We build welding automation and sell it through dealers to small fabricators, who weld frames and brackets in batches.
We need a two-station robotic arc welding cell: a six-axis arm and two positioners that turn the work, so that one station is loaded while the other is welded.

1. Volume is 200 cells a year. We machine and weld in our own shop. That volume doesn't carry dies, and we can't grind gear teeth.
2. The arm carries a 6 kg tool, with its centre of gravity up to 100 mm in front of the mounting face and 80 mm off its axis. The wrist centre reaches at least 1,350 mm from the arm's first axis.
3. Torches mount to ISO 9409-1-40-4-M6. Their hose pack is up to 25 mm thick and must not snag on work or fixtures.
4. Each station carries 2,500 N of work and fixture, up to 850 mm long, 350 wide and 200 high, with its centre of gravity up to 100 mm off the turning axis. It turns them a full turn either way, and sags no more than 1 mm under that load.
5. The loading surface lies 750 to 1,000 mm above the floor.
6. The arm changes stations within 2 s. The torch tip returns to a point within 0.5 mm.
7. Welding current is up to 350 A, and must not pass through bearings or gears.
8. The cell senses an operator at each loading side. Nobody may be able to reach moving work. The customer's site puts up the fence.
9. Everything but the fence fits on 3.8 by 3.5 m of floor and weighs under 1,500 kg.
10. Supply is 400 V three-phase, with 7.35 kW for the drives. The welding source has its own feed.
11. Drives and electrics are sealed to IP54, against spatter and grinding dust.
12. Dealers' fitters set the cell up on an ordinary workshop floor with a forklift and hand tools.

---

**Where the two stations go**

I start with the changeover, because it decides the layout. A turntable could swap two positioners in front of a fixed arm. But two positioners of about 250 kg with 250 kg of work on each make 1 t at roughly 0.6 m, or 360 kg m². Half a turn in 2 s needs 3.1 rad/s², so 1,130 N m. It is easier to leave the stations still and turn the arm.

Two positioners in one row don't fit. Each is 1.98 m long from tail foot to motor cover, and two make 3.96 m against 3.8 m. I set them in a V, each axis at 40° to the cell's middle line. The whole cell then covers about 3.35 by 3.08 m, with controller and welding source behind the arm.

A common steel frame would let the cell travel in one lift. Some 15 m of 200 by 100 by 6 box at 27 kg/m adds 400 kg to an estimated 1,200 kg, which breaks the 1,500 kg limit. So pedestal, columns and portals are anchored separately, a bolted beam ties each pair of columns, and thin shims bring headstock and tailstock to one height.

**Reach and arm torques**

The farthest corner of a tooling plate lies 1,369 mm from the waist axis. With the plate level, a 300 mm torch and the 200 mm wrist put the wrist centre 461 mm above the shoulder and 1,209 mm in front of it, a distance of 1,294 mm. I choose a 590 mm lower arm, a 200 mm rise at the elbow and a 723 mm forearm. They stretch to 590 + 750 = 1,340 mm, and the shoulder's 160 mm offset makes the reach 1,500 mm.

I estimate 22 kg for the lower arm, 24 for the elbow, 11 for the forearm and 3 for the wrist. Stretched level, the shoulder holds 9.81 × (6 × 1.65 + 22 × 0.24 + 24 × 0.67 + 11 × 1.02 + 3 × 1.45) = 459 N m. A 1.5 kW motor gives 4.8 N m, and through a 121 to 1 cycloidal reducer 581 N m before losses; I rate the axis at 490. The same drive serves the waist and both stations, so dealers stock one motor for these four axes.

That sum also picks the materials. Base, turret and lower arm are ductile iron. From the elbow outward the castings are aluminium. About 8 kg of it in the elbow would be 21 kg in iron, and the extra 85 N m would overload the shoulder.

The elbow needs about 150 N m and has 240, from a 750 W motor through 120 to 1. At the bend axis the tool's lever is √(300² + 80²) = 310 mm, so 18 N m, and the wrist adds about 3. The axis is rated 22. Roll sees about 23 N m with the one-sided forearm's own weight, against 28, and the flange 6 × 9.81 × 0.08 = 4.7 against 6.

**Keeping the hose out of the way**

A hose outside the forearm would catch on the cradle's end frames as the wrist dips between them. It goes through the elbow and the forearm's root instead, in an acetal liner of 36 mm bore. For about 0.4 m it then lies open beside the forearm's beam, and it enters the hollow tool flange, which narrows to 30 mm between the tool's screws. This leaves no room for concentric drive shafts. Motors 5 and 6 therefore lie across the forearm's root, and belts run along a one-sided beam to the wrist.

The motor cables must survive ±200° of roll. I lay them round the liner in four turns of 30.5 mm radius. Winding changes that to 4 × 30.5 / 4.56 = 27 mm and unwinding to 35 mm, and the 7 mm bundle clears both the 40 mm liner and the 80 mm room. At the waist the harness rolls in a ring-shaped room inside the base.

**Gears without ground teeth**

Roll and flange end in spur pairs, where play goes straight to the torch. On fixed centres I would take 0.08 mm off each tooth. At the roll wheel's 57 mm pitch radius, 0.16 mm of play moves a tip 300 mm away by 0.84 mm, over the limit. So both pairs are cut closer, and an eccentric closes them to 0.015 mm at the tightest spot. The small pinions are hardened and then ground on their seats, true to the teeth. The ring-shaped wheels would go oval in the quench; they stay tempered and are finish-hobbed last. The elbow's pair keeps fixed centres, since the 36.57 to 1 behind it shrinks the error.

**The cradle and the welding current**

A level cradle bends most. Its load enters each rail at two cross bars, 265 mm from the ends of a 963 mm span. In 30 by 30 by 3 box section, 1,250 N per rail gives 2.1 mm with free ends. Solid 30 by 45 bar gives 0.36 mm, and 0.54 mm on the heavier rail when the load sits 100 mm to one side. I use the bar, with bevelled ends for full welds.

The headstock turns 2,500 × 0.1 = 250 N m of load. Rails, bars, deck and plate, about 50 kg hanging 0.116 m low, add 57 N m, and the end frames a few more. The axis is rated 350 N m. A self-aligning tail bearing forgives small errors between the stocks.

Current leaves through the tail spindle and a 400 A rotary coupling. A phenolic disc and ring, with epoxy-glass sleeves round the screws, part the cradle from the headstock, and a phenolic bush parts the tail bearing from its housing.

**Making and fitting it**

At 200 a year, patterns and sand moulds suit the hollow links and the stocks. They get 1.2° of draft and 3 mm to machine off. Frames are sawn tube and bar, and laser-cut plate. Column tops, pedestal top and cradle discs are faced after welding, because welding pulls them. Motors, reducers, bearings, seals, belts, controller and source are bought.

The arm harness is clipped into the open base first, and each link is threaded over it. The wrist is shimmed on the bench. Belts tension on slotted motor plates, and the backup battery comes out through its own hatch. On site the fitters join the columns, shim the stocks, hang the cradles and plug in the controller.

**Check against the brief**

The portal doors, floor scanners and sealed plugs asked for below are still missing from the model that follows. All three hold up its release.

- Volume and tooling: met; no dies and no ground flanks.
- Payload: not shown yet. The torques above stay within the ratings, but they rest on estimated masses and leave out the hose pack's weight. Links and hose pack must be weighed before release, and an axis that then falls short needs a stronger drive. The bend axis has only about 1 N m in reserve, and the drag of the hose pack and of motor 5's shaft seal on it is to be tested. The shoulder has about 30 N m left for the hose pack and a wire feeder on the elbow's four M8 threads, so the feeder must be light.
- Reach: met, 1,500 mm against 1,350.
- Tool face: missed in one point. Four M6, pin hole and 50 mm pilot follow the standard. The hose passage replaces its inner centring bore, so a tool centred there won't fit by itself. A loose steel ring in the box gives such tools the standard's 25 mm bore. It slides into the 30 mm throat, which is finished to H7 for it, and an O-ring let into its (30 - 25) / 2 = 2.5 mm wall keeps it there. The ring isn't drawn in the model: the shop turns it to g6 outside and H7 inside, and 14 mm long, so that it stays below the flange's face in the 15 mm throat. The point missed is that a 25 mm hose pack can't pass while the ring is in. This stays open: the buyer must tell us whether any of his torches centre in that bore, and those would need an adapter that centres on the 50 mm pilot.
- Hose pack: its size is met, with 30 mm at the narrowest place. Snagging is to be tested, since the hose lies open beside the beam.
- Station load, size and turn: met, about 315 of 350 N m, with 963 mm between end frames for 850 mm of work. At 350 mm wide and 200 high, the work on the ribs sweeps √(175² + 114²) = 209 mm about the axis, less than the cradle itself, and the axis turns 360° either way from level.
- Sag: rails 0.54 mm at worst; cross bars, end frames, spindle and headstock add to it. Their sum against the 1 mm is yet to be worked out, and then to be tested.
- Loading height: met, plate at 874 mm and the tops of its ribs at 884 mm, within 750 to 1,000.
- Changeover: to be tested. The longest turn, 146° between the outer ends of the largest work, takes 1.0 s at 150°/s and about 0.1 s of ramp. That leaves 0.9 s to lift the torch clear and lower it again.
- Return to a point: to be tested.
- Current path: met, 400 A coupling for 350 A.
- Operator safety: sensing is met, but protection from moving work is missed by the cell alone. The light curtains stand 59 mm from the cradle's sweep. They stop a station from starting, and can't stop a turning one in time. Each portal must get a solid roller door down to the floor, drawn by hand, which keeps cradle and arm from moving in that station until it is shut, and stays locked while either moves there. How its drum, guides and wired lock fit the portal, with 88 mm between post and button box, is yet to be worked out. Past an open door someone can still crawl under the resting cradle to the arm and the other station's work, so safety scanners at floor level must keep all axes still while anyone is in there; their stopping distances are yet to be calculated. The site's fence must join the portals without a gap.
- Floor: met by the cell as drawn, 3.35 by 3.08 m; the doors hang in front of the posts, clear of the light curtains' beams, and must stay within the 3.8 by 3.5 m. Mass: estimated 1,200 kg without the doors, to be weighed with them.
- Supply: met; 4 × 1.5 + 0.75 + 3 × 0.2 = 7.35 kW.
- IP54: missed at the plugs inside elbow and forearm, which aren't sealed and lie behind covers without gaskets. It is designed into the motors' cases and shafts, gear rooms and connector box, to be tested. The links' cable ways and the hose passage stay open. So motors 3 to 6 and the plug pairs behind the elbow cover need sealed plugs and sockets; whether these fit there has to be worked out. Dust can reach the shafts of motors 4 to 6 too, so these have seals like the others. Motor 5 turns the bend axis through 50 × 30 / 24 = 62.5 to 1, so the axis's reserve of about 1 N m covers only 0.016 N m of drag at its seal; test whether that is enough. Control cabinet, welding source, light curtains and button boxes are bought, and no degree of protection is stated for them yet; their orders must ask for IP54.
- Setting up: anchors, shims, screws and cable connections; to be tried with a dealer.

One chore stays with the shop: the cradle cheeks and sawn tube ends need their edges dressed by hand before painting.

design.py (build123d, millimetres) builds the pieces and their assembly, and ends with product, the parts list, where each made piece names the folder of its shop programs. Its other words: bodies: what moves as one, the first standing still; joins: how the copies of a body hold; joints: a tree, each at 0 in the pose drawn; couples: gears, screws, belts and cables; followers: pushed along until they touch; order: each copy with the way it comes from, and how far; show: about six seconds of the product at work; stands: false if it is held, hung or bolted down; mounted: what a wall, door or bench holds; pushed: stays until it is moved on; carries: the load of its use; yearly: how many are made in a year; spec: the ratings, loads, sizes and flows of such a product; drives: what moves each axis; tools: tool points with their payload; harnesses: wires and cables with their ends, holds and runs, cut to length; tolerances: datums, sizes and fits that matter, by piece. Part 1 of 6:

FILE: design.py
"""Two-station arc welding cell: a hollow-wrist six-axis arm on a pedestal, two positioners in a V, portals and the equipment stand."""
import math
from collections import namedtuple
from functools import cache

from build123d import *


# ---- Shop sizes. Outlines are lists of corners (u, v) or (u, v, radius); turned shapes are lists of steps (diameter, from, to).
STOCK = 3  # machining allowance on castings
DRAFT = 1.2  # degrees
LEAD = 0.5  # lead-in chamfer
EDGE_BREAK, CAST_ROUND = 0.3, 2  # where a hand meets them, cut edges are broken by the chamfer mill and cast edges rounded on the pattern
PLAY = 0.04  # taken off a pilot
TIGHT = 0.02  # added to a pressed seat
SLIP = 0.02  # play of a hub or ring that a screw or retaining compound holds
SHIM = 0.3  # nominal; chosen from 0.1 to 0.5 at assembly
BACKLASH = 0.08  # taken off a gear tooth on fixed centres
BEVEL_BACKLASH = 0.005  # the same for the bought bevel pair, which is lapped and shimmed
# The spur pairs of axes 4 and 6 have no ground flanks. Their solid pinions are hardened, and their seats then ground true to the pitch circle;
# their ring-shaped wheels, which a quench would pull oval, stay tempered to 30 HRC and are finish-hobbed last, on their ground seats
SET_BACKLASH = 0.025  # taken off each of their teeth, in modules; an eccentric then closes the pair to 0.015 mm at its tightest spot
FACING = 2  # milled off a weldment's seat after welding
ZERO_PIN, ZERO_NOTCH = 6, (4, 14, 3)  # at an axis' zero a gauge pin enters a hole, or a blade a notch (wide, long, deep), in both links
PITCH = {3: 0.5, 4: 0.7, 5: 0.8, 6: 1, 8: 1.25, 10: 1.5, 12: 1.75, 16: 2}
CLEAR = {3: 3.4, 4: 4.5, 5: 5.5, 6: 6.6, 8: 9, 10: 11, 12: 13.5, 16: 17.5}
HEAD = {3: 5.5, 4: 7, 5: 8.5, 6: 10, 8: 13, 10: 16, 12: 18, 16: 24}  # ISO 4762
SOCKET = {3: 2.5, 4: 3, 5: 4, 6: 5, 8: 6, 10: 8, 12: 10, 16: 14}
SINK = {3: 6.5, 4: 8, 5: 10, 6: 11, 8: 15, 10: 18, 12: 20, 16: 30}  # counterbores and spot faces

# ---- The arm's axes
PEDESTAL_HIGH = 460
SHOULDER_OUT, SHOULDER_UP = 160, 453
LOWER_ARM_LONG = 590
ELBOW_RISE = 200
FOREARM_LONG = 723
WRIST_LONG = 200
ARM_SIDE = 100  # the lower arm's seats, to the right of the waist axis

# ---- Bought drives. A motor's face is on z = 0 with its shaft up; spans run back from the face.
Motor = namedtuple("Motor", "side long flange pilot circle screw shaft reach key rotor stack brake resolver")
MAIN_MOTOR = Motor(100, 190, 12, 95, 115, 8, 19, 32, 6, 54, (26, 106), (118, 146), (160, 176))
ELBOW_MOTOR = Motor(80, 125, 10, 70, 90, 5, 14, 28, 5, 42, (17, 69), (76, 96), (107, 118))
WRIST_MOTOR = Motor(60, 78, 7, 50, 70, 4, 8, 27, 0, 28, (12, 34), (39, 52), (60, 67))
MOTOR_BOX = (35, 70, 40)  # a main motor's connector box: out, across, along
MOTOR_SEAMS, SEAM = (20, 112, 148), (1.2, 0.6)  # where a main motor's shields, frame and end cap meet; width and depth
# A motor's power and resolver plugs: sealed and screwed on to the main motors' sockets (diameter, length); latched in the closed rooms of elbow and forearm (wide, high, deep)
SEALED_PLUGS = {"M12 power 6": (12, 10), "M12 8": (12, 10)}
INNER_PLUGS = {"Micro-Fit 2x3": (10.4, 7.4, 6.5), "JST PA 7": (16.5, 5.8, 5)}
WRIST_SOCKET_OUT = 24  # from a wrist motor's axis, so that its plugs come out above and below the hose liner

# A cycloidal reducer's case seats on z = 0; the motor is on the -z side and the output face at z = out.
Reducer = namedtuple("Reducer", "flange thick pilot back front out hub circle screw out_circle out_screw out_count bore")
MAIN_REDUCER = Reducer(190, 20, 160, 20, 44, 50, 122, 175, 8, 92, 12, 8, 34)
ELBOW_REDUCER = Reducer(172, 16, 146, 18, 36, 42, 110, 159, 6, 84, 8, 6, 44)
CASE_SCREWS = 8
REGISTER = 3  # depth of the recess that centres a link on an output hub
CLOCK_DOWEL, SMALL_DOWEL = (6, 16), (4, 12)  # half of each stands in a radial slot of the next link, and clocks it
MOTOR_BACK = 50  # from a main reducer's seat to its motor's face
SHOULDER_MOTOR_BACK = 90
INPUT_REACH = 10  # of the input gear past the reducer's seat
CORD, GROOVE, OUTPUT_RING = 2, (2.8, 1.5), 60  # a reducer's O-rings: cord, width and depth of their grooves, bore of the one in the output face
PILOT_CORD, PILOT_RECESS = 1.5, (4.4, 1.15)  # O-ring at the root of a pilot: cord, and how much wider and how deep its recess is
FLAT = 0.5  # depth of the flat on a small shaft
HUB_SCREW, GEARBOX_SCREW_LEVEL = (4, 4), 16  # set screw on a wrist motor's flat
SET_SCREW, BLANKING_SCREW = (4, 10), (8, 8)
CLIP_BAND, CLIP_WALL, CLIP_FOOT = 12, 2, 1.6  # rubber-lined P-clips, M5

# ---- Base and connector box, from the base's face on the waist axis
FOOT_HALF, FOOT_FRONT, FOOT_THICK, FOOT_BOLTS = 163, 170, 26, 136
FOOT_PINS = ((-148, 148), (-104, 104))  # holes that hold the casting on the mill
FOOT_DOWEL, FOOT_DOWELS = (12, 24), [(-148, 0), (148, 0)]  # locate the base on its pedestal, in a hole and a slot
GASKET_THICK, GASKET_STOP = 2, (6.4, 12, 1.6)  # washers in a gasket's holes take the screws' force and leave it squeezed by a fifth
STOP_HOLE = 11.6  # grips such a washer
BASE_D, BASE_WALL, BASE_HIGH, BASE_FLOOR = 324, 11, 210, 20
BASE_LEDGE = (165, 3, (-72, -8))  # level, depth and angles
BASE_BEAD = (13, 1)  # an upright seam on each side: width at the foot, and height
DOG_WIDE, DOG_TOP, WAIST_ZERO_AT = 18, 208, (0, -161)  # the waist's stop dog, behind the base under the turret's rim
TOWER_D, TOWER_WALL, TOWER_TOP = 146, 13, 19  # carries the waist reducer
NECK_HALF, NECK_BACK, NECK_HIGH = 115, -177, 160
TUNNEL = ((-85, 85), (34, 146))
TUNNEL_HOLE_AT = (-5, 70)  # where the harness passes the box gasket
BOX_SCREWS = ((-98, 98), (45, 125))
EARTH_AT, EARTH_STUD = (98, 85), (6, 10, 8, 20, 10)  # thread, flats, collar, length in the base, length for lug and nut
LOOP_R, BASE_CLIP_ANGLES, TURRET_CLIP_ANGLE = 122, (235, 205), 135  # the waist's cable loop; with the box off, its clips are reached through the tunnel, the turret's with the waist turned
BOX_X, BOX_Z, BOX_BACK, BOX_WALL = (-185, 118), (8, 162), -355, 6
POD_FRONT = -192  # the battery pod on the box's left
BOX_WINDOW = (160, 100, 15)
LID_THICK = 3  # hatch, elbow cover and socket plates
BOX_LID_THICK, LID_SCREWS, LID_BOSS = 4, ((-174, -30, 107), (19, 150)), 19
HATCH_AT, HATCH, HATCH_WINDOW, HATCH_LEVEL, HATCH_SCREW = (-146, -234), (56, 72), (36, 44, 7), 170, 31  # it lies on a raised boss
HATCH_GASKET = (46, 52, 10)  # in a recess as deep as a gasket stop
BOARD, BOARD_AT, BOARD_HOLES, BOARD_THICK, BOARD_POST = (156, 104), (-38, 84), ((-73, 73), (-47, 47)), 1.6, 10  # resolver board on the lid
POWER_INLET, POWER_INLET_AT, POWER_INLET_SCREWS = (36, 82), (72, 84), ((-16, 16), (-51.5, 51.5))  # heavy-duty bulkhead housing, size 16 B: holes 103 x 32
SIGNAL_INLET_AT, ROUND_SOCKET = (-146, 60), (20, 30, 22)  # M23 flange socket: neck, flange, screw square
# The sockets come with flat seals under their flanges, which are left out
BATTERY, BATTERY_SCREW = (30, 36, 58), 10
BATTERY_PLUG_AT = (-160, -268, 60)  # a latched pair on a slack lead: it comes out through the hatch with the pack

# ---- Turret
TURRET_R, TURRET_UNDER, TURRET_TOP = 205, 212, 258
TURRET_TRIM = [(-95, -210), (-172, -70), (-172, 70), (-95, 210), (76, 210), (88, 165), (260, 165), (260, -210)]  # the plate is cut back on the left, and under the lower arm
TURRET_POCKETS = (56, 132, (215, 250, 285, 320, 355, 115))  # lightening from below: diameter, radius, angles
LUG = [(120, -24), (243, -24, 8), (243, 70, 8), (120, 70)]
LUG_RIBS, LUG_RIB = ((-18, -2), (14, 34), (46, 60)), [(96, 250), (96, 305), (130, 305), (238, 260), (238, 250)]
UPRIGHT_X, UPRIGHT_R, UPRIGHT_TOE = (24, 72), 104, 188
MOTOR_BOSS_D = 140
STOP_X, STOP_Y, STOP_TOP = (104, 162), (24, 156), 345  # carries both shoulder buffers and the cable
STOP_POST_Y, STOP_POST_TOP = 65, 362
STOP_CHANNEL_X = 135
CROSSING, CROSSING_D = (90, 284), 44  # the cable's way through upright and stop
RISER_D, RISER_GROMMET = 36, (12, 1.5)  # the cable's way up through the plate; height and squeeze of its grommet
BUFFER = (30, 20, 8, 10)  # diameter, height, thread, stud
FRONT_BUFFER_AT, FRONT_BUFFER_RISE = (120, 145.4, 303.7), 28  # its seat leans back, square to the lower arm 2 degrees past its range
# The waist's stop pin hangs in a pocket under the turret. The dog swings it to the pocket's end, so the waist stops 2 degrees past 180 either way
STOP_PIN, STOP_PIVOT, STOP_POCKET, STOP_SWING = (16, 45, 7), (168, 241), (62, 17, 40), 36  # diameter, length below and above the pivot; y and z; long, wide, deep
PIVOT_DOWEL, PIVOT_LEVEL = (6, 50), 196  # the stop pin swings on it; its outer end
PIVOT_WALL, PIVOT_SLOT = 1.2, 0.7  # it is an ISO 8752 spring pin, which grips its hole; drawn as fitted
STOP_COVER_THICK = 2
STOP_COVER, STOP_COVER_SCREWS = [(28, 310, 4), (70, 310, 4), (70, 262, 4), (136, 262, 4), (136, 340, 8), (70, 360, 8), (28, 360, 4)], [(46, 325), (46, 348)]
GUARD_X, GUARD_Y, GUARD_HIGH, GUARD_FOOT, GUARD_THICK = -90, (-66, 34), 105, 34, 4
GUARD_SCREWS = [(-112, -54), (-112, -32)]
GUARD_CLIP_HIGH = 50
ADAPTER = (134, 8, 147)  # waist motor flange: boss, rim thickness, screw circle
OIL_PLUG = (10, 8, 15, 3)  # thread, length, head, head height
WAIST_OIL_AT = (0, -58.5)  # filler; the waist drains through the middle of the base's tower
DRAIN_DROP = 68  # of the shoulder's and the headstocks' drain plugs below their axes

# ---- Lower arm, from the shoulder axis
ARM_OUTER, ARM_WALL = 165, 7
ARM_MOUTH, ARM_HALF = 62, (65, 55)  # where the box begins; half its width there and at the elbow
SHOULDER_HUB_D, SHOULDER_HUB_X = 156, 125
ELBOW_HUB_D, ELBOW_HUB_X = 146, 114
CAP_D, CAP_THICK, CAP_OPENING, CAP_CIRCLE = 126, 6, 102, 114
HOLDER_LEVELS, HOLDER, HOLDER_WINDOW, HOLDER_SCREW = (215, 430), (88, 28, 8), (40, 20, 7), 33
GUIDE_EYE = (26, 18, 6)  # outside, bore and slit of the upper one, in which the wires are free to turn
CABLE_PLANE = 142  # the harness crosses the shoulder here
HUB_FLAT = 30  # flats on both hubs for the vises
LABEL_PAD = ((-19, 19), (268, 354))
HOOD_HALF, HOOD_TOP, HOOD_KNEE, HOOD_DROP, HOOD_ANGLE, HOOD_THICK, HOOD_SCREWS = 52, 92, 44, 64, 12, 3, ((-36, 36), (78,))
SLEEVE, SLEEVE_SEAL = (32, 25, 58, 4, 48), (32, 42, 7)  # steel cable sleeve through the elbow: outside, bore, collar, collar height, screw circle; DIN 3760
SLEEVE_CONE, SLEEVE_TRACK, SLEEVE_MOUTHS = (3, 4), 24, (1.5, 4)  # DIN 3760 lead-in; length that is hardened for the seal's lip; radii that the wires pass
STOP_BLOCK, STOP_BLOCK_DROP, STOP_BLOCK_SCREW, STOP_PAD = (35, 50), 116, 16, 17  # carries the elbow's buffers: bar and length; below the elbow; to each screw; wall under it

# ---- Elbow housing, from the elbow axis
ELBOW_X, ELBOW_WALL = (-122, 45), 7
ELBOW_FRONT, ELBOW_FRONT_WALL = 170, 13
ELBOW_SIDE = [(-74, -32, 20), (-74, 64, 8), (-60, 78, 6), (-52, 118, 10), (-6, 157, 14), (175, 157), (175, 2, 20), (112, -52, 30), (40, -78, 30), (-36, -78, 30)]
ELBOW_BOSS_D = 178
ELBOW_COVER_SCREWS = [(-60, -24), (-60, 56), (0, 144), (120, 144), (150, 0), (36, -65)]
EYE_BOSS_AT, EYE_BOSS_D, EYE_BOSS_TOP = (-52, 14), 26, 163  # its thread takes a lifting eye, and is plugged in use
ELBOW_CLAMP_HOLES = [(10, 128), (135, 128), (135, 5)]  # hold the casting on the mill; blanked off flush for good, as the stop block sweeps this side
FEEDER_SCREWS, FEEDER_LEVEL, FEEDER_BOSS = ((-26, 26), (12, 62)), 156, (18, 12)  # M8 on top, in line with the hose passage, for a wire feeder's bracket: blanked off; bosses inside
ELBOW_PIN, ELBOW_PIN_AT, ELBOW_PIN_X = (20, 80), (125, 25), 14  # meets a buffer 3 degrees past each end of the range: dowel; radius and angle; its foot
ELBOW_PIN_GRIP = 0.03  # its seat is reamed this much under size, so that the warm aluminium still holds the m6 pin
ELBOW_GREASE, ELBOW_GREASE_LEVEL = [(28, -45), (28, 45)], -69  # inlet and outlet of the gear room and its reducer
WALL_CLIP_SPOT, WALL_CLIP_LEAN = (95, 116), 75  # it points the harness at the slot
TAIL_BOSS_D, TAIL_BOSS_BACK = 90, 97
COIL_ROOM, COIL_R, COIL_TURNS, COIL_Y = (80, 105), 30.5, 4, (111, 148)  # the wrist harness lies in the tail boss as a coil, which the roll winds to R 27 and unwinds to R 35.5
LINER, WIRE_WAY = (40, 2), 44  # tube that parts the harness from a welding hose pack of up to 25 mm; bore round it
WIRE_GROOVE, WIRE_GROOVE_AT = (20, 13, 6.3), (19.5, 0)  # the harness lies in it, beside the liner, through roll wheel, roll tube and forearm
LINER_CAP, LINER_HUB, LINER_MOUTH, LINER_CIRCLE = (80, 4), (52, 12), 50, 68
LINER_SEAT, LINER_FLOAT, HOSE_MOUTH = 11, 2, 4  # depth of the liner's seat in a cap; its room to grow; radius of the cap's bell mouth
WIRE_SLOT = ((2, 24), (105, 125))  # from the housing up into the tail boss
ELBOW_MOTOR_FACE, ELBOW_MOTOR_ANGLE = 8, 20
MODULE, WHEEL_TEETH, ELBOW_PINION_TEETH, ROLL_TEETH = 1.5, 72, 22, (50, 76)  # these and the wrist's gears run in grease
CENTRE_GEAR_X = (24, 36)
PINION_HUB, PINION_SCREW_X = 26, 18  # the pinion slides on by hand, which spares the motor's bearings; a set screw with thread lock bears on the key
TIE_POST, ELBOW_POST_AT = (5, 8, 80, 8), (-27, -4)  # hexagon post that the harness is tied to

# ---- Roll axis; lengths along y from the elbow axis
ROLL_RINGS = [(150, 196), (143, 213), (135, 230)]  # the housing's rings: diameter, front edge
ROLL_LOBE_R, ROLL_MOTOR_X = 66, -32
ROLL_CHAMBER = (61, 52, 191)  # radius round the wheel and round the pinion, front wall
ROLL_TEETH_Y = (179, 189)
ROLL_BEARING, ROLL_BEARING_Y, ROLL_SEAL = (70, 100, 13), 217, (75, 90, 8)  # crossed roller bearing 7013, and a DIN 3760 seal at each end of the gear room
ROLL_SHOULDERS = (78, 92)  # against its inner and outer ring
ROLL_SHIMS = ((70.2, 78), (92, 99.8))  # chosen so that wheel and retainer each nip their ring
RETAINER_D, RETAINER_THICK, RETAINER_CIRCLE = 128, 10, 114
ROLL_CIRCLE, ROLL_RECESS = 57, (67, 1.5)  # the wheel's screws; bore round their heads, and the radius of its mouth
ROLL_CONE, ROLL_NOSE = (4.5, 5), 3  # DIN 3760 lead-in on the wheel's journal, which enters its seal unseen; how far it stands out behind the seal
# Turning the bush on the lower dowel shifts the roll housing, with the wheel, toward the pinion; the housing's six screws then clamp it, on liquid sealant
ROLL_BUSH, ROLL_THROW = (9, 13, 6, 10), 0.25  # diameter, head, head height, flats; eccentricity
ROLL_GREASE = (42, (165, 275), 22, 202)  # inlet and outlet in the lobe: radius, angles, boss, level
GEARBOX = (82, 42, 100, 4, 91, 14)  # strain wave gearhead: pilot, length, flange, flange thickness, screw circle, shaft
GEARBOX_BODY, GEARBOX_HUB = 72, 24

# ---- Forearm, on the roll axis
ROOT_BACK, ROOT_D, ROOT_KNEE, ROOT_FRONT, ROOT_NOSE_D, ROOT_WALL = 243, 124, 356, 408, 94, 7
ROOT_PLUG_AT, ROOT_BOSS = (272, 20), (34, 64)  # the plug's boss: diameter and level
ROOT_CLIP_Y, ROOT_CLIP_BOSS = 280, 14  # the harness is clipped where it leaves its groove, reached through the motor bay
BEAM_BEAD = (491, 495)  # a raised seam round the beam
BEAM_SPLIT, BEAM_INNER, BEAM_RELIEF, BEAM_STEP = -102, -52, -66, 620
BEAM_ROOT = [(52, 249, 10), (52, 414, 30), (45, 452, 30)]  # half height, place
BEAM_HALF, BEAM_END_R = 43, 55
COVER_OUTER, COVER_WALL = -136, 4
FOREARM_COVER_SCREWS = [(257, 43), (406, 43), (520, 37), (636, 36), (747, 42)]
MOTOR_PLATE, MOTOR_PLATE_SCREWS = (64, 88, 4), ((-18, 18), (-38, 38))
BELT_PITCH, BELT_WIDE, BELT_LAND, BELT_BACK = 3, 6, 0.38, 0.8  # HTD 3M
PULLEY_HUB = (16, 7)
Belt = namedtuple("Belt", "motor_teeth driven_teeth centres plane")
BEND_BELT, FLANGE_BELT = Belt(24, 30, 360, -111), Belt(16, 64, 426.9, -121)  # 801 and 975 long
STRAIN_WAVE = (70, 36, 84, 4, 77, 62, 40, 52, 20)  # pilot, its length, flange, its thickness, screw circle, hub, hub's face, hub's circle, input sleeve
SMALL_BEARING = (8, 16, 5)  # 688
BEND_ZERO = 48  # from the wrist centre to the gauge pin
ZERO_BOSS_AT = (FOREARM_LONG + BEND_ZERO + 1, 0)  # a blind boss in the side cover shuts that pin's hole against spatter and dust

# ---- Wrist, from the wrist centre
TILT_HUB_D, TILT_HUB_X, BEVEL_ROOM = 82, (-64, -21), 40
NECK_X, NECK_D, NECK_LOBE = -42, 38, 22
WRIST_PLATE_Y, WRIST_R, WRIST_RING_FRONT, WRIST_NOSE_D, WRIST_NOSE = (112, 124), 51, 157, 84, 194
WRIST_CIRCLE, WRIST_SCREW_ANGLES, WRIST_DOWEL_ANGLES = 88, (-92, -36, 36, 92), (0, 145)
NECK_BEARING_Y = (24, 119)
# The neck shaft runs in an eccentric sleeve. Two set screws on its flat rock it to set the flange's mesh, and lock each other
NECK_SLEEVE_D, NECK_THROW, NECK_FLAT, NECK_SCREW = 22, 0.3, 3, 4.5
BEVEL_SHIM = (6, 12)  # DIN 988, behind each bevel gear; chosen by measuring, they take the play out of the pair
BEVEL_TEETH, BEVEL_FACE, BEVEL_BORE = (15, 30), 5, 6  # module 1
FLANGE_TEETH, FLANGE_SHIFT, FLANGE_TEETH_Y = (14, 70), 0.3, (127, 137)  # module 1
FLANGE_BEARINGS, FLANGE_BEARING_Y, FLANGE_SEAL = ((45, 58, 7), (50, 65, 7)), (117, 174), (50, 65, 8)  # 6809, 6810 and DIN 3760
FLANGE_SHIM = (54.5, 57.8)  # sets the flange bearings' preload
TOOL_CIRCLE, TOOL_PILOT = 40, 50  # screws, pin and pilot of ISO 9409-1-40-4-M6; the hose passage takes the place of its inner centring bore
# The flange is as wide inside as the liner. It narrows only between the tool's screws, where the pack is fast to the torch and turns with it
TOOL_THROAT, FLANGE_MOUTHS = (30, 15, 10), (3.5, 1)  # diameter, length, length of the cone before it; radii of the two mouths

# ---- Stations: x runs along the positioner's axis from the middle of its tailstock
STATION_AT, STATION_ANGLE = (1333, 155), 40  # the tailstocks, and each axis' angle to the middle of the cell
AXIS_HIGH, COLUMN_HIGH, CRADLE_TILT = 970, 712, 48
COLUMN, COLUMN_X, COLUMN_PLATE = (200, 250, 8, 16), (-15, 1515), 20  # box sections are (wide, high, wall, corner)
COLUMN_FOOT = [(72, -200, 12), (176, -105, 20), (176, 160, 10), (152, 185, 10)]  # half width, along x
COLUMN_ANCHORS = [(-170, 50), (152, 148)]  # holes for the floor anchors, which are set on site
STOCK_SHIM, STOCK_SHIM_THICK = [(-96, 80, 3), (-68, 80, 3), (-68, 48, 3), (48, 48, 3), (48, 80, 3), (96, 80, 3), (96, 124, 12), (-96, 124, 12)], 1  # 0.5 to 1.5 bring both stocks to one height
BEAM, BEAM_HIGH, BEAM_PLATE, BEAM_SCREWS = (120, 120, 5, 12), 102, (216, 150, 20), ((-88, 88), (-45, 45))
HEAD_X, HEAD_PARTING = (1443, 1576), 1497
PARTING_BEAD = (4, 1)  # the seam round a headstock or tailstock: width and height
HEAD_SIDE = [(127, -261), (127, -42, 30), (121, 8, 30), (121, 120, 42)]
HEAD_SOLE, HEAD_BOLTS = -236, ((1464, 1546), (-62, 62))
HEAD_MOUTH, HEAD_FRONT_POCKET = (86, 72), (106, -118, 1490)  # half width, top and floor
HEAD_LIP, HEAD_BRIDGE = 18, (-140, -104)  # rim of the rear mouth, and the bar across it: cover and socket plate each seal all round, on one gasket
HEAD_COVER_SIDE, HEAD_COVER_END, HEAD_COVER_SLOPE, HEAD_COVER_WALL = [(100, -116, 6), (100, 82, 42)], 1765, (1664, 22), 5
HEAD_COVER_SCREWS, HEAD_COVER_LEVEL = ((-111, 111), (-12, -108)), 1632  # and the x at which their pads end
HEAD_COVER_SEAT = 1630  # spot faces under their heads
HEAD_COVER_PAD_HALF, HEAD_COVER_PADS = 120, ((-60, -2), (-116, -100))  # the screws' pads, the upper ones square
HEAD_COVER_PAD_ROOM = ((-110, 110), (-53, -21), 5)  # cored out of the square pads
HEAD_COVER_PLUG_AT, HEAD_COVER_PLUG_LEVEL = (1607, -38), -118  # in the square pad on one side
HEAD_COVER_LUGS = [((1700, 1724), 122, (-102, -88)), ((1730, 1754), 136, (-102, -84))]  # at the lower rear end of that side, above a screw's way: along x, out to, along z
SOCKET_PLATE, SOCKET_PLATE_SCREWS, STATION_SOCKETS = ((-104, 104), (-255, -119)), ((-95, 0, 95), (-246, -131)), ((-30, 30), (-190,))
HEAD_CLAMPS = ((-60, 60), (-155, -205))  # holes that hold the casting on the mill, and are then blanked off
HEAD_OIL, HEAD_EARTH_AT = [(64, 0), (0, -DRAIN_DROP)], (0, -205)
SEALING_CAP = (40, 7)  # closes the faceplate's bore against the reducer's oil
# Phenolic laminate parts the welding circuit from the bearings and from protective earth
INSULATOR_THICK, INSULATOR_RING, TAIL_BUSH_D = 3, (70, 10), 88
SCREW_SLEEVE = (14, 10.2, 15, 24, 3)  # round each screw of the head disc: diameter, bore, length, collar, collar height
DISC_WASHER = (10.5, 20, 2)
FACEPLATE_D, FACEPLATE_X, FACEPLATE_HUB, FACEPLATE_SPIGOT, FACEPLATE_CIRCLE = 350, (1388, 1406, 1411), 150, 60, 170
TAIL_HALF, TAIL_R = 73, 64
TAIL_SIDE = [(120, -261), (120, -232, 6), (60, -180, 20), (60, -20)]
TAIL_RIB = [(118, -240), (118, -222, 4), (58, -158)]
TAIL_WEB, TAIL_POCKETS = 14, ([(48, -148, 8), (48, -70, 8)], [(76, -242, 8), (76, -210, 8), (48, -186, 10), (48, -160, 8)])
TAIL_CLAMP_HOLES = ((-26, 26), (-90, -220))
TAIL_BOLTS, TAIL_SOLE = ((-44, 44), (-96, 96)), -230
TAIL_BEARING, TAIL_BEARING_X, TAIL_FLOAT = (40, 80, 23), 45, 5  # 2208, self-aligning
TAIL_CAP, TAIL_CIRCLE = (122, 8), 102
SPINDLE_X, SPINDLE_FLANGE, SPINDLE_CIRCLE, SPINDLE_SPIGOT = (-100, 123, 141), 120, 96, 30
COUPLING = (116, 26, 64, 46)  # rotary earth coupling: body, its length, nose, whole length
COUPLING_WEB = 6  # of its ring, screwed to the spindle's end
COUPLING_GAP, TORQUE_PIN, TORQUE_PIN_UP = 6, (12, 30), 48  # its case is live, and rides on the spindle clear of the tailstock; a phenolic pin in a radial slot keeps it from turning
NIPPLE = (6, 5, 7, 10)  # DIN 71412 A: thread, its length, flats, height
TAIL_PLUG = (16, 12, 50, 12)

# ---- Cradle, about the positioner's axis with its open side up
BAR = (30, 30, 3, 5)
FRAME_BAR, RAIL = BAR[:2], (30, 45)
RAIL_ROOT = 3  # root face between the two 45 degree bevels at each end of a rail; the weld fills them flush, and is left out like every bead
CRADLE_X, RAIL_HALF, RAIL_LEVEL, CRADLE_TOP = (247, 1270), 205, -137, 133
TOP_HALF = {"tail": 62, "head": 178}
CHEEK_THICK, CHEEK_MARGIN = 15, 8
TAIL_STUB, HEAD_STUB = (60, 10), (120, 6)  # round tubes: diameter, wall
TAIL_DISC_THICK, DISC_THICK = 10, 15
DECK_X, DECK_HALF, DECK_THICK, WORK_THICK = (492, 1024), 218, 3, 8
WORK_PINS = ((527, 989), (-180, 180))
WORK_HOLES = (25, 25, 25, 20)  # H7. The first takes a round pin and the last a smaller diamond pin, so the plate goes on one way only; reamer sizes
WORK_PIN = (12, 18, 15, 9, 5)  # DIN 6321: shank, its length, head height, length of the nose, land of the diamond
CROSS_BAR = (100, 20)  # flat bar under each end of the deck, which takes the plate's pins and screws
WORK_WINDOW = [(546, 99), (970, 99), (970, 128), (920, 176), (596, 176), (546, 128)]
WORK_NOTCH = (606, 662)
RIB, RIB_X, RIB_Y = (24, 10), (528, 992), 80
WORK_SCREWS = ((580, 936), (-80, 80))  # from below, under the ribs

POST, POST_X, PORTAL_OUT, PORTAL_HIGH = (40, 40, 4, 5), (140, 1385), 335, 2040
PORTAL_FOOT, PORTAL_ANCHOR, GUSSET = (92, 10), 34, (45, 4)
CURTAIN, CURTAIN_Z, CURTAIN_LEAD = 30, (640, 1650), 720
SHELF_ARM, SHELF_LEVEL, SHELF_THICK = (-20, 176), 762, 8
BUTTON_BOX, BUTTON_BOX_AT, BUTTON_PITCH = (168, 76, 46), (176, 146), 46
LEAD_HOLE = 18  # between shelf arm and post
# An angled M8 plug is drawn out of its slot and screwed on in the open, and goes back in with its device, which covers the slot
PLUG_SLOT, CURTAIN_SLOT_DROP, ARM_SLOT_SHIFT = (14, 56, 6.5), 18, 8  # wide, long, corner; from the plug to the slot's middle, along the cable

# ---- Pedestal, duct and stand
PEDESTAL, PEDESTAL_PLATE, PEDESTAL_ANCHOR = (250, 250, 8, 24), (346, 20), 150
HAND_HOLE = (120, 320)  # in front, to the waist's drain plug: diameter and height
DUCT, DUCT_X, DUCT_Y = (200, 80, 3, 6), (-165, 440), (-1185, 618)
STAND_X, STAND_Y, STAND_Z, STAND_MIDDLE = (-122, 1113), (-1420, -775), (66, 336), 648  # the tubes' middles; underside and top
STAND_BEARERS, SKID_SCREWS = (-80, 565), (-1340, -940)  # solid bars that the controller's skids are screwed to
WELDER_SCREWS = ((790, 1005), (-1300, -850))  # from below into the threads of its feet
STAND_PAD, STAND_PAD_OUT, STAND_FOOT_OUT, STAND_FOOT_IN, STAND_DECK = (210, 64, 12), 58, 34, 22, 4
LEVELLING_FOOT = (12, 46, 14, 78)  # thread, base, base height, whole height

# ---- Controller and welding source, bought
CABINET_X, CABINET_Y, CABINET_Z = (-113, 587), (-1405, -1018, -872), (396, 1198)
DOOR_LEFT, DOOR_FRONT = 5, -1427
PLINTH = [(-1405, 420), (-1492, 420), (-1492, 542), (-1430, 564), (-1405, 564)]
HANDLE = ((28, 76), (740, 935))
HINGES, HINGE = (686, 884, 1082), (12, 55)
FORK_SLOTS, FORK_SLOT = (-1280, -997), (90, 30, 4)
CABINET_SCREWS = [(-1371, 510), (-1317, 444), (-1371, 414), (-1310, 414), (-1249, 414)]
CABINET_RIVETS = [(y, 1184) for y in range(-1375, -1040, 25)]
CABINET_SEAMS, CABINET_SEAM = (402, 1192), (3, 2)  # along the side panels: levels; width and depth
FAN_COVER_EDGES = ([(-1018, 979), (-920, 979), (-896, 1000), (-872, 1000)], [(-1018, 942), (-872, 942)])  # where the upper and the lower one end
TOP_RAIL = [(-1405, 1198), (-1385, 1232), (-1060, 1232), (-1018, 1206), (-1018, 1198)]
PANEL_BUTTONS = {"red": [(-58, 1122, 26, 8), (-58, 1052, 52, 34)], "white": [(x, z, 28, 18) for x, z in ((-40, 1000), (-66, 848), (-66, 792), (-22, 790))],
                 "black": [(-40, 945, 46, 24), (-48, 718, 58, 16), (-48, 640, 58, 16)]}  # x, z, diameter, height
WELDER_X = (745, 1050)
WELDER_SIDE = [(-1382, 340), (-762, 340), (-762, 945), (-1297, 945), (-1382, 780)]
WELDER_PANEL = (236, 126, 2)


# ======== Modelling helpers. An axis is "X", "Y" or "Z", and (u, v) are the other two coordinates in that order; a way is an axis with a sign.

def point(axis, level, u=0, v=0):
    return Vector({"X": (level, u, v), "Y": (u, level, v), "Z": (u, v, level)}[axis[-1]])


def sign(way):
    return -1 if way[0] == "-" else 1


def toward(way):
    return point(way, sign(way))


def seat(way, level, at=(0, 0), turn=0):
    """The place of a part whose own z points that way; its own x lies along u, turned toward v."""
    return Location(Plane(point(way, level, *at), x_dir=point(way, 0, *polar(1, turn)), z_dir=toward(way)))


def polar(radius, angle, about=(0, 0)):
    return about[0] + radius * math.cos(math.radians(angle)), about[1] + radius * math.sin(math.radians(angle))


def ring(diameter, count, first=0, about=(0, 0)):
    return [polar(diameter / 2, first + 360 * k / count, about) for k in range(count)]


def grid(us, vs):
    return [(u, v) for u in us for v in vs]


def both(value):
    return -value, value


def mirrored(half):
    """A whole outline from its half on the +u side."""
    return half + [(-u, *rest) for u, *rest in half[::-1]]


def outline(corners):
    turning = sum(a[0] * b[1] - a[1] * b[0] for a, b in zip(corners, corners[1:] + corners[:1]))
    with BuildSketch() as sketch:
        Polygon(*[c[:2] for c in corners[::1 if turning > 0 else -1]], align=None)
        for u, v, radius in (c for c in corners if len(c) > 2 and c[2]):
            fillet(sketch.vertices().sort_by_distance((u, v, 0))[0], radius)
    return sketch.sketch


def oblong(us, vs, radius=0):
    return outline([(us[0], vs[0], radius), (us[1], vs[0], radius), (us[1], vs[1], radius), (us[0], vs[1], radius)])


def discs(diameter, spots=((0, 0),)):
    with BuildSketch() as sketch:
        with Locations(*spots):
            Circle(diameter / 2)
    return sketch.sketch


def lobes(a, radius_a, b, radius_b):
    """Two circles and the tangents between them."""
    line = math.degrees(math.atan2(b[1] - a[1], b[0] - a[0]))
    spread = math.degrees(math.acos((radius_a - radius_b) / math.dist(a, b)))
    with BuildSketch() as sketch:
        with BuildLine():
            ThreePointArc(*[polar(radius_a, line + t, a) for t in (spread, 180, -spread)])
            ThreePointArc(*[polar(radius_b, line + t, b) for t in (-spread, 0, spread)])
            for t in both(spread):
                Line(polar(radius_a, line + t, a), polar(radius_b, line + t, b))
        make_face()
    return sketch.sketch


def slab(axis, start, end, sketch, draft=0, edge=0, mode=Mode.ADD):
    """Extrudes a sketch along an axis, with draft, and rounds the far edge."""
    way = point(axis, end - start)
    plane = {"X": Plane.YZ.offset(start), "Y": Plane.XZ.offset(-start), "Z": Plane.XY.offset(start)}[axis]
    solids = []
    for face in (plane * sketch).faces():
        face = face if face.normal_at().dot(way) > 0 else -face
        solid = Solid.extrude(face, way)
        if draft:
            sides = [f for f in solid.faces() if abs(f.normal_at().dot(way.normalized())) < 0.01]
            solid = solid.draft(sides, Plane(plane.origin, z_dir=way), draft)
        if edge:
            solid = solid.fillet(edge, solid.faces().sort_by(Axis((0, 0, 0), way))[-1].edges())
        solids.append(solid)
    add(solids, mode=mode)


def parted(axis, low, parting, high, sketch, edges=(0, 0), mode=Mode.ADD):
    """A slab with draft both ways from the parting."""
    with BuildPart() as halves:
        slab(axis, parting, low, sketch, DRAFT, edges[0])
        slab(axis, parting, high, sketch, DRAFT, edges[1])
    add(halves.part, mode=mode)


def block(xs, ys, zs, mode=Mode.ADD):
    slab("Z", *zs, oblong(xs, ys), mode=mode)


def rod(axis, start, end, diameter, spots=((0, 0),), mode=Mode.ADD):
    slab(axis, start, end, discs(diameter, spots), mode=mode)


def spun(corners, axis="Z", at=(0, 0), mode=Mode.ADD):
    """Revolves an outline of (radius, place along the axis)."""
    solid = Solid.revolve((Plane.XZ * outline(corners)).face(), 360, Axis.Z)
    add(seat("+" + axis, 0, at) * solid, mode=mode)


def contour(steps, inside=False, lead=LEAD, mouths=(0, 0)):
    """The (radius, z) corners of a stepped shaft or bore, with a chamfer on each edge that stands out, or a radius at a mouth. A gap between two steps is a cone."""
    out, corners = -1 if inside else 1, []
    for k, (diameter, start, end) in enumerate(steps):
        r = diameter / 2
        proud = [lead and start != end and (not 0 <= n < len(steps) or out * (diameter - steps[n][0]) > 3 * lead and z in steps[n][1:]) for n, z in ((k - 1, start), (k + 1, end))]
        corners += [(r - out * lead, start), (r, start + lead)] if proud[0] else [(r, start)]
        corners += [(r, end - lead), (r - out * lead, end)] if proud[1] else [(r, end)]
    if mouths[0]:
        corners[:2] = [(steps[0][0] / 2, steps[0][1], mouths[0])]
    if mouths[1]:
        corners[-2:] = [(steps[-1][0] / 2, steps[-1][2], mouths[1])]
    return list(dict.fromkeys(corners))


def coned(diameter, start, end, cone):
    """A seal's track that begins with a lead-in cone: how much smaller, and how long."""
    return [(diameter - cone[0], start, start), (diameter, start + cone[1], end)]


def turned(outside, inside=(), lead=LEAD, mode=Mode.ADD, mouths=(0, 0)):
    bore = contour(inside, True, lead, mouths) if inside else [(0, outside[0][1]), (0, outside[-1][2])]
    spun(contour(outside, False, lead) + bore[::-1], mode=mode)


def sleeve(outer, bore, start, end, lead=0):
    with BuildPart() as part:
        turned([(outer, start, end)], [(bore, start, end)], lead)
    return part.part


# A machined feature: the tool comes from "way", enters at "level" and goes "depth" deep at each spot.
Cut = namedtuple("Cut", "kind way level spots size depth through", defaults=((), 0, 0, False))


def faced(way, level):
    return [Cut("face", way, level)]


def drilled(way, level, spots, diameter, depth, through=True):
    return [Cut("drill", way, level, spots, diameter, depth, through)]


def tapped(way, level, spots, size, depth, through=False):
    return [Cut("tap", way, level, spots, size, depth, through)]


def reamed(way, level, spots, diameter, depth, through=False):
    return [Cut("ream", way, level, spots, diameter, depth, through)]


def sunk(way, floor, spots, diameter, depth):
    """A counterbore or spot face, given by its floor."""
    return [Cut("sink", way, floor + sign(way) * depth, spots, diameter, depth)]


def milled(way, level, spots, size, depth):
    """A pocket: size is a diameter, or (along u, along v, corner radius)."""
    return [Cut("mill", way, level, spots, size, depth)]


def bored(way, level, at, diameter, depth):
    """An H7 seat with a lead-in chamfer."""
    return [Cut("bore", way, level, [at], diameter, depth)]


def slotted(way, level, spot, dowel, along="u"):
    """The slot for the free half of a dowel."""
    diameter, length = dowel
    size = (1.5 * diameter, diameter + PLAY)
    return milled(way, level, [spot], (*size[::1 if along == "u" else -1], 0.45 * diameter), length / 2 + 1)


def notched(way, level, spot, along="v"):
    wide, long, deep = ZERO_NOTCH
    return milled(way, level, [spot], (*(long, wide)[::1 if along == "u" else -1], 0.45 * wide), deep)


def plugged(way, level, spots, wall):
    """A screw plug's spot face and thread, and the drilling that goes on through the wall."""
    thread, length, head, _ = OIL_PLUG
    deep = wall > 3 * thread
    return sunk(way, level, spots, head + 3, 16 if deep else 4) + tapped(way, level, spots, thread, length + 4 if deep else wall, not deep) + drilled(way, level, spots, thread - PITCH[thread], wall) * deep


def cut_solids(cut):
    """What a feature takes away."""
    kind, way, level, spots, size, depth, through = cut
    with BuildPart() as part:
        if kind == "face":
            slab(way[1], level, level + sign(way) * 10 * STOCK, oblong(both(3000), both(3000)))
        elif isinstance(size, tuple):
            for u, v in spots:
                slab(way[1], level, level - sign(way) * depth, oblong((u - size[0] / 2, u + size[0] / 2), (v - size[1] / 2, v + size[1] / 2), size[2]))
        else:
            r = size / 2
            mouth = [(r + LEAD, 0), (r, -LEAD)] if kind in ("bore", "ream") else [(r, 0)]
            core, more = (r - PITCH[size] / 2, 2 * PITCH[size]) if kind == "tap" else (r - 0.1, 1)
            floor = [(0, -depth - r * math.tan(math.radians(31)) * (kind == "drill" and not through))]
            if kind in ("tap", "ream") and not through:
                floor = [(core, -depth), (core, -depth - more), (0, -depth - more - core * math.tan(math.radians(20)))]
            hole = Solid.revolve((Plane.XZ * outline([(0, 0), *mouth, (r, -depth), *floor])).face(), 360, Axis.Z)
            return [seat(way, level, spot) * hole for spot in spots]
    return part.solids()


def machine(cuts):
    for cut in cuts:
        add(cut_solids(cut), mode=Mode.SUBTRACT)


Turning = namedtuple("Turning", "outside inside cuts mouths", defaults=((), (), (0, 0)))


def turning(sizes):
    """A turned piece about z, with its holes."""
    with BuildPart() as part:
        turned(sizes.outside, sizes.inside, mouths=sizes.mouths)
        machine(sizes.cuts)
    return part.part


def plate(sketch, thick, holes=(), cuts=()):
    """A flat piece on z = 0; holes: (diameter, spots), cut with the outline."""
    with BuildPart() as part:
        slab("Z", 0, thick, sketch)
        for diameter, spots in holes:
            rod("Z", 0, thick, diameter, spots, Mode.SUBTRACT)
        machine(cuts)
    return part.part


def tube(section, length, mitres=(0, 0), cuts=()):
    """Box section (wide, high, wall, corner) or bar (wide, high) along z from 0; a mitre moves its end along z by tan x the x coordinate."""
    wide, high, *hollow = section
    lean = [wide * math.tan(math.radians(m)) for m in mitres]
    with BuildPart() as part:
        with BuildSketch(Plane.XY.offset(-wide)):
            Rectangle(wide, high)
            if hollow:
                wall, corner = hollow
                fillet(vertices(), corner)
                RectangleRounded(wide - 2 * wall, high - 2 * wall, corner - wall, mode=Mode.SUBTRACT)
        extrude(amount=length + 2 * wide)
        slab("Y", -high, high, outline([(-wide * 0.6, -0.6 * lean[0]), (wide * 0.6, 0.6 * lean[0]), (wide * 0.6, length + 0.6 * lean[1]), (-wide * 0.6, length - 0.6 * lean[1])]), mode=Mode.INTERSECT)
        machine(cuts)
    return part.part


def gear_outline(module, teeth, shift, backlash):
    """Involute teeth of 20 degrees, with a tooth on +u; the blank gives their tips."""
    pitch, pressure = module * teeth / 2, math.radians(20)
    base, tip, root = pitch * math.cos(pressure), pitch + module * (1.05 + shift), pitch - module * (1.25 - shift)
    involute = lambda angle: math.tan(angle) - angle
    thick = module * (math.pi / 2 + 2 * shift * math.tan(pressure)) - backlash
    half = lambda r: math.degrees(thick / (2 * pitch) + involute(pressure) - involute(math.acos(min(base / r, 1))))
    radii = [max(base, root) + (tip - max(base, root)) * f for f in (0, 0.15, 0.4, 0.7, 1)]
    edges = []
    for middle in (360 * k / teeth for k in range(teeth)):
        flanks = [[polar(r, middle + side * half(r)) for r in radii] for side in both(1)]
        feet = [polar(root, middle + side * half(root)) for side in both(1)]
        edges += [Edge.make_spline([Vector(p) for p in flank]) for flank in flanks]
        edges += [Edge.make_line(foot, flank[0]) for foot, flank in zip(feet, flanks) if root < base]
        edges += [Edge.make_line(flanks[0][-1], flanks[1][-1]), Edge.make_line(feet[1], polar(root, middle + 360 / teeth - half(root)))]
    return Face(Wire(edges))


# ======== Bought drives and standard parts

def motor_holes(motor, about=(0, 0)):
    return ring(motor.circle, 4, 45, about)


def motor_sockets(motor):
    """Way and level of the power and the resolver socket, and the place of each."""
    if motor == MAIN_MOTOR:
        return "+Z", MOTOR_BOX[2] - motor.long + SEALED_PLUGS["M12 8"][1], [(motor.side / 2 + MOTOR_BOX[0] / 2, v) for v in both(MOTOR_BOX[1] / 5)]
    if motor == ELBOW_MOTOR:
        return "+X", motor.side / 2, [(u, -sum(motor.resolver) / 2 + 2) for u in both(motor.side / 7)]
    return "-Z", -motor.long, [(0, v) for v in both(WRIST_SOCKET_OUT)]


def motor_plugs(motor):
    return SEALED_PLUGS if motor == MAIN_MOTOR else INNER_PLUGS


def motor_bearings(motor):
    """Outside diameter and width of the rotor's bearings, and the depth of each."""
    wide = motor.flange - 2
    return 2 * motor.shaft + 4, wide, (wide, motor.brake[1] + wide + 2)


def motor_rooms(motor):
    """Diameters of the stator, the brake and the resolver."""
    return motor.circle - HEAD[motor.screw] - 10, 0.75 * motor.side, 0.45 * motor.side


@cache
def make_motor_case(motor):
    half, (stator, brake, resolver), (race, wide, depths) = motor.side / 2, motor_rooms(motor), motor_bearings(motor)
    notch = motor_holes(motor)[0][0] - HEAD[motor.screw] / 2 - 1.5
    way, level, spots = motor_sockets(motor)
    with BuildPart() as part:
        slab("Z", 0, -motor.long, oblong(both(half), both(half), motor.side / 12), edge=motor.side / 30)
        for us, vs in grid([(notch, motor.side), (-notch, -motor.side)], [(notch, motor.side), (-notch, -motor.side)]):
            slab("Z", -motor.flange, -motor.long, oblong(us, vs, HEAD[motor.screw] / 2), mode=Mode.SUBTRACT)
        turned([(motor.pilot - PLAY, -1, REGISTER)])
        if motor == MAIN_MOTOR:
            skin = oblong(both(motor.side), both(motor.side)) - oblong(both(half - SEAM[1]), both(half - SEAM[1]))
            for depth in MOTOR_SEAMS:
                slab("Z", -depth, -depth - SEAM[0], skin, mode=Mode.SUBTRACT)
            slab("Z", MOTOR_BOX[2] - motor.long, -motor.long, oblong((0, half + MOTOR_BOX[0]), both(notch), 10), edge=motor.side / 30)
        turned([(resolver, -motor.resolver[1] - 1, -depths[1] - 1), (race, -depths[1] - 1, -motor.brake[1]), (brake, -motor.brake[1], -motor.brake[0]),
                (stator, -motor.brake[0], -motor.flange), (race, -motor.flange, 0), (motor.shaft + 1, 0, REGISTER)], lead=0, mode=Mode.SUBTRACT)
        for spot, (across, *high, deep) in zip(spots, motor_plugs(motor).values()):
            if high:
                slab(way[1], level, level - sign(way) * deep, Pos(*spot) * oblong(both(across / 2), both(high[0] / 2)), mode=Mode.SUBTRACT)
            else:
                rod("Z", level - deep, level, across, [spot])
        rod("Z", 0, -motor.flange, CLEAR[motor.screw], motor_holes(motor), Mode.SUBTRACT)
    return part.part


@cache
def make_motor_stator(motor):
    """Laminations, with the end windings standing out of them."""
    (start, end), outer, turns = motor.stack, motor_rooms(motor)[0], motor.side / 15
    with BuildPart() as part:
        turned([(outer - 5, -end - turns, -end), (outer, -end, -start), (outer - 5, -start, turns - start)],
               [(motor.rotor + 5, -end - turns, -end), (motor.rotor + 1, -end, -start), (motor.rotor + 5, -start, turns - start)])
    return part.part


def shaft_end(motor, start, end, mode=Mode.ADD, play=0):
    """The shaft with its DIN 6885 key, or its flat, on +x."""
    with BuildSketch() as section:
        Circle((motor.shaft + play) / 2)
        with Locations((motor.shaft / 2, 0)):
            if motor.key:
                Rectangle(motor.key - 1, motor.key)
            else:
                Rectangle(2 * FLAT, motor.shaft, mode=Mode.SUBTRACT)
    slab("Z", start, end, section.sketch, mode=mode)


SHAFT_TAP = tapped("+Z", MAIN_MOTOR.reach, [(0, 0)], 6, 16, True)


def hub_tap(hub, level):
    return tapped("+X", hub / 2, [(0, level)], HUB_SCREW[0], (hub - WRIST_MOTOR.shaft) / 2 + FLAT, True)


@cache
def make_motor_rotor(motor):
    with BuildPart() as part:
        turned([(motor.shaft, -motor.resolver[1], -motor.stack[1]), (motor.rotor, -motor.stack[1], -motor.stack[0]), (motor.shaft, -motor.stack[0], REGISTER + 2)], lead=0)
        shaft_end(motor, REGISTER + 2, motor.reach)
        machine(SHAFT_TAP if motor == MAIN_MOTOR else [])
    return part.part


@cache
def make_motor_brake(motor):
    return sleeve(motor_rooms(motor)[1], motor.shaft + 0.4, -motor.brake[1], -motor.brake[0], LEAD)

@cache
def make_motor_resolver(motor):
    return sleeve(motor_rooms(motor)[2], motor.shaft + 0.4, -motor.resolver[1], -motor.resolver[0], LEAD)


@cache
def make_motor_bearing(motor):
    race, wide, _ = motor_bearings(motor)
    return sleeve(race, motor.shaft + PLAY, 0, wide)


def case_holes(reducer, about=(0, 0)):
    return ring(reducer.circle, CASE_SCREWS, 180 / CASE_SCREWS, about)


def output_holes(reducer, about=(0, 0)):
    return ring(reducer.out_circle, reducer.out_count, 180 / reducer.out_count, about)


def output_dowel(reducer, about=(0, 0)):
    return polar(reducer.out_circle / 2, 0, about)


def output_taps(reducer):
    return tapped("+Z", reducer.out, output_holes(reducer), reducer.out_screw, 1.6 * reducer.out_screw + 1, True)


def case_ring(reducer):
    return round(reducer.pilot - 2 * GROOVE[1])


def reducer_stack(reducer):
    """Where the two main bearings (12 wide) and the two cycloid discs (10 wide) begin."""
    middle = (reducer.front - reducer.back - 6) / 2
    return (2 - reducer.back, reducer.front - 18), (middle - 10, middle)


@cache
def make_reducer_case(reducer):
    """The pin ring, with the lip seal at its output end."""
    back, front, pilot = -reducer.back, reducer.front, reducer.pilot - PLAY
    with BuildPart() as part:
        turned([(pilot, back, 0), (reducer.flange, 0, reducer.thick), (pilot, reducer.thick, front)],
               [(reducer.pilot - 14, back, front - 6), (reducer.hub + 0.2, front - 6, front)])
        rod("Z", 0, reducer.thick, CLEAR[reducer.screw], case_holes(reducer), Mode.SUBTRACT)
        slab("Z", (back - GROOVE[0]) / 2, (back + GROOVE[0]) / 2, discs(reducer.flange) - discs(case_ring(reducer)), mode=Mode.SUBTRACT)
    return part.part


@cache
def make_reducer_carrier(reducer):
    back, hub, (first, second) = 2 - reducer.back, reducer.hub - PLAY, reducer_stack(reducer)[1]
    with BuildPart() as part:
        turned([(hub, back, first), (hub - 40, first, second + 10), (hub, second + 10, reducer.out)],
               [(reducer.bore + 0.1, back, first), (reducer.bore + 8.1, first, second + 10), (reducer.bore + 0.1, second + 10, reducer.out)])
        machine(output_taps(reducer) + reamed("+Z", reducer.out, [output_dowel(reducer)], CLOCK_DOWEL[0], CLOCK_DOWEL[1] / 2))
        slab("Z", reducer.out, reducer.out - GROOVE[1], discs(OUTPUT_RING + CORD + GROOVE[0]) - discs(OUTPUT_RING + CORD - GROOVE[0]), mode=Mode.SUBTRACT)
    return part.part


@cache
def make_reducer_bearing(reducer):
    return sleeve(reducer.pilot - 14, reducer.hub + 0.1, 0, 12, LEAD)


@cache
def make_cycloid_disc(reducer):
    return sleeve(reducer.pilot - 16, reducer.hub - PLAY - 40, 0.2, 9.8, LEAD)


@cache
def make_input_gear(motor_back):
    """The main reducer's input gear, keyed on the motor's shaft and screwed to its end; the motor's face is on z = 0."""
    with BuildPart() as part:
        turned([(MAIN_REDUCER.bore, REGISTER + 2, motor_back + INPUT_REACH)])
        shaft_end(MAIN_MOTOR, REGISTER + 2, MAIN_MOTOR.reach, Mode.SUBTRACT, SLIP)
        rod("Z", MAIN_MOTOR.reach, motor_back + INPUT_REACH, CLEAR[6], mode=Mode.SUBTRACT)
    return part.part


def raceway(bearing, play):
    """The steps of an inner ring's outside, with the groove that the balls run in."""
    bore, outer, wide = bearing
    land, groove, edges = bore + 0.34 * (outer - bore) + 2 * play, bore + 0.26 * (outer - bore) + 2 * play, (0.3 * wide + play, 0.7 * wide - play)
    return [(land, 0, edges[0]), (groove, *edges), (land, edges[1], wide)]


@cache
def make_inner_ring(bearing):
    with BuildPart() as part:
        turned(raceway(bearing, 0), [(bearing[0], 0, bearing[2])], 0.3)
    return part.part


@cache
def make_outer_ring(bearing):
    """With its balls or rollers and its seals."""
    bore, outer, wide = bearing
    lip, (first, balls, last) = outer - 0.3 * (outer - bore), raceway(bearing, 0.03)
    with BuildPart() as part:
        turned([(outer, 0, wide)], [(lip, 0, 0.7), (first[0], 0.7, first[2]), balls, (*last[:2], wide - 0.7), (lip, wide - 0.7, wide)], 0.3)
    return part.part


@cache
def make_shaft_seal(seal):
    """DIN 3760 A, open toward z = 0; its lip is drawn free, 0.3 into the shaft."""
    shaft, outer, wide = seal
    section = [(1, 0), (1, 1), (0.25, 1), (-0.04, 0.3), (0.25, 0.1), (0.4, 0.1), (0.4, 0.7), (0.75, 0.7), (0.75, 0)]
    with BuildPart() as part:
        spun([((shaft + across * (outer - shaft)) / 2, along * wide) for across, along in section])
    return part.part


@cache
def make_o_ring(bore, cord):
    with BuildPart() as part:
        Torus((bore + cord) / 2, cord / 2)
    return part.part


@cache
def make_washer(bore, outer, thick):
    return sleeve(outer, bore, 0, thick)


@cache
def make_cap_screw(size, length):
    with BuildPart() as part:
        spun([(0, -length), (size / 2 - 0.4, -length), (size / 2, 0.4 - length), (size / 2, 0), (HEAD[size] / 2, 0), (HEAD[size] / 2, 0.9 * size), (HEAD[size] / 2 - 0.1 * size, size), (0, size)])
        with BuildSketch(Plane.XY.offset(size)):
            RegularPolygon(SOCKET[size] / 2, 6, major_radius=False)
        extrude(amount=-0.55 * size, mode=Mode.SUBTRACT)
    return part.part


@cache
def make_nut(size, flats, high):
    with BuildPart() as part:
        with BuildSketch():
            RegularPolygon(flats / 2, 6, major_radius=False)
            Circle(size / 2, mode=Mode.SUBTRACT)
        extrude(amount=high)
    return part.part


def clip_eye(bundle):
    """The middle of a P-clip's eye; its screw is on the z axis and the bundle runs along y."""
    return bundle / 2 + CLIP_WALL + 6, 0, bundle / 2 + CLIP_WALL


@cache
def make_clip(bundle):
    x, _, z = clip_eye(bundle)
    with BuildPart() as part:
        block((-5, x), both(CLIP_BAND / 2), (0, CLIP_FOOT))
        rod("Y", *both(CLIP_BAND / 2), bundle + 2 * CLIP_WALL - 0.2, [(x, z)])
        rod("Y", *both(CLIP_BAND / 2), bundle, [(x, z)], Mode.SUBTRACT)
        rod("Z", 0, CLIP_FOOT, CLEAR[5], mode=Mode.SUBTRACT)
    return part.part


# ======== Base

WAIST_FACE = TURRET_UNDER - MAIN_REDUCER.out
WAIST_DRAIN_LEVEL = WAIST_FACE - TOWER_TOP + 1
FOOT_HOLES = grid(both(FOOT_BOLTS), both(FOOT_BOLTS))
MAIN_BUNDLE, ARM_BUNDLE, WRIST_BUNDLE = 13, 10, 7
BASE_CLIP_SPOTS = [polar(LOOP_R - clip_eye(MAIN_BUNDLE)[0], angle) for angle in BASE_CLIP_ANGLES]
NECK_FACE, NECK_HOLES = NECK_BACK + GASKET_STOP[2], grid(*BOX_SCREWS) + [EARTH_AT]
BASE_HOLES = (drilled("-Z", -STOCK, grid(*FOOT_PINS), 16, 4 + STOCK, False) + drilled("-Z", 4, grid(*FOOT_PINS), 8, FOOT_THICK - 4)
              + tapped("-Y", NECK_FACE, NECK_HOLES, 6, 14))
BASE_CUTS = (faced("-Z", 0) + drilled("-Z", 0, FOOT_HOLES, CLEAR[16], FOOT_THICK) + sunk("-Z", WAIST_FACE - TOWER_TOP + 1, output_holes(MAIN_REDUCER), SINK[12], 8)
             + tapped("-Z", 0, BASE_CLIP_SPOTS, 5, BASE_FLOOR, True) + plugged("-Z", WAIST_DRAIN_LEVEL, [(0, 0)], TOWER_TOP + 2 * STOCK)
             + reamed("-Z", 0, FOOT_DOWELS[:1], FOOT_DOWEL[0] + SLIP, FOOT_DOWEL[1] / 2 + 1) + slotted("-Z", 0, FOOT_DOWELS[1], FOOT_DOWEL)
             + faced("+Z", BASE_HIGH) + milled("+Z", WAIST_FACE + REGISTER + STOCK, [(0, 0)], TOWER_D + 6, STOCK)
             + bored("+Z", WAIST_FACE + REGISTER, (0, 0), MAIN_REDUCER.hub, REGISTER) + drilled("+Z", WAIST_FACE, output_holes(MAIN_REDUCER), CLEAR[12], TOWER_TOP)
             + slotted("+Z", WAIST_FACE, output_dowel(MAIN_REDUCER), CLOCK_DOWEL) + reamed("+Z", DOG_TOP, [WAIST_ZERO_AT], ZERO_PIN, 8) + sunk("+Z", FOOT_THICK - 2, FOOT_HOLES, SINK[16], 3)
             + sunk("+Z", BASE_FLOOR - 2, [polar(LOOP_R - 8, angle) for angle in BASE_CLIP_ANGLES], 36, 3))


@cache
def base_body():
    level, deep, angles = BASE_LEDGE
    with BuildPart() as ledge:
        slab("Z", BASE_HIGH + STOCK, level, outline([(0, 0), *[polar(BASE_D, angle) for angle in angles]]), DRAFT)
        slab("Z", -STOCK, BASE_HIGH + STOCK, discs(BASE_D - 2 * deep), DRAFT, mode=Mode.SUBTRACT)
    with BuildPart() as part:
        slab("Z", -STOCK, FOOT_THICK, oblong(both(FOOT_HALF), (-FOOT_HALF, FOOT_FRONT), 22), DRAFT, 4)
        slab("Z", -STOCK, BASE_HIGH + STOCK, discs(BASE_D), DRAFT)
        slab("Z", -STOCK, BASE_HIGH + STOCK, oblong(both(BASE_D / 2 + BASE_BEAD[1]), both(BASE_BEAD[0] / 2)), DRAFT)
        slab("Z", -STOCK, NECK_HIGH, oblong(both(NECK_HALF), (NECK_BACK - 15, 0)), DRAFT, 4)
        split(bisect_by=Plane.ZX.offset(NECK_FACE))
        add(ledge.part, mode=Mode.SUBTRACT)
        slab("Z", NECK_HIGH - 2, DOG_TOP, oblong(both(DOG_WIDE / 2), (NECK_FACE + 0.4, BASE_WALL - BASE_D / 2), 4.5), DRAFT, 3)
    return part.part


@cache
def base_room():
    """The ring-shaped room of the cable loop, the tunnel to the connector box, and the hollow under the tower."""
    with BuildPart() as part:
        slab("Z", BASE_HIGH + STOCK, BASE_FLOOR, discs(BASE_D - 2 * BASE_WALL - 6), 0, 8)
        slab("Y", NECK_FACE, -100, oblong(*TUNNEL, 15))
        spun([(0, 0), (TOWER_D / 2 + 20, 0), (TOWER_D / 2 + 20, BASE_FLOOR), (TOWER_D / 2 + 5, BASE_FLOOR, 8), (TOWER_D / 2, WAIST_FACE + REGISTER + STOCK), (0, WAIST_FACE + REGISTER + STOCK)], mode=Mode.SUBTRACT)
        slab("Z", -STOCK, WAIST_FACE - TOWER_TOP - 1, discs(TOWER_D - 2 * TOWER_WALL + 10), 2, 4)
    return part.part


def make_base():
    with BuildPart() as part:
        add(base_body())
        add(base_room(), mode=Mode.SUBTRACT)
        machine(BASE_HOLES + BASE_CUTS)
    return part.part


BOX_RIM, BOX_INSIDE = BOX_BACK + GASKET_STOP[2], NECK_BACK - BOX_WALL - 2
HATCH_HOLES = [(HATCH_AT[0], HATCH_AT[1] + v) for v in both(HATCH_SCREW)]
BOX_CUTS = (faced("+Y", NECK_BACK) + drilled("+Y", NECK_BACK, NECK_HOLES, CLEAR[6], BOX_WALL + 5)
            + faced("-Y", BOX_RIM) + sunk("-Y", BOX_INSIDE, NECK_HOLES, 14, 5) + tapped("-Y", BOX_RIM, grid(*LID_SCREWS), 5, 13)
            + faced("+Z", HATCH_LEVEL) + milled("+Z", HATCH_LEVEL, [HATCH_AT], HATCH_WINDOW, HATCH_LEVEL - BOX_Z[1] + 15)
            + milled("+Z", HATCH_LEVEL, [HATCH_AT], (HATCH_GASKET[0] + 1, HATCH_GASKET[1] + 1, HATCH_GASKET[2]), GASKET_STOP[2]) + tapped("+Z", HATCH_LEVEL, HATCH_HOLES, 4, 9))


def hatch_outline():
    return oblong(both(HATCH[0] / 2), both(HATCH[1] / 2), 9)
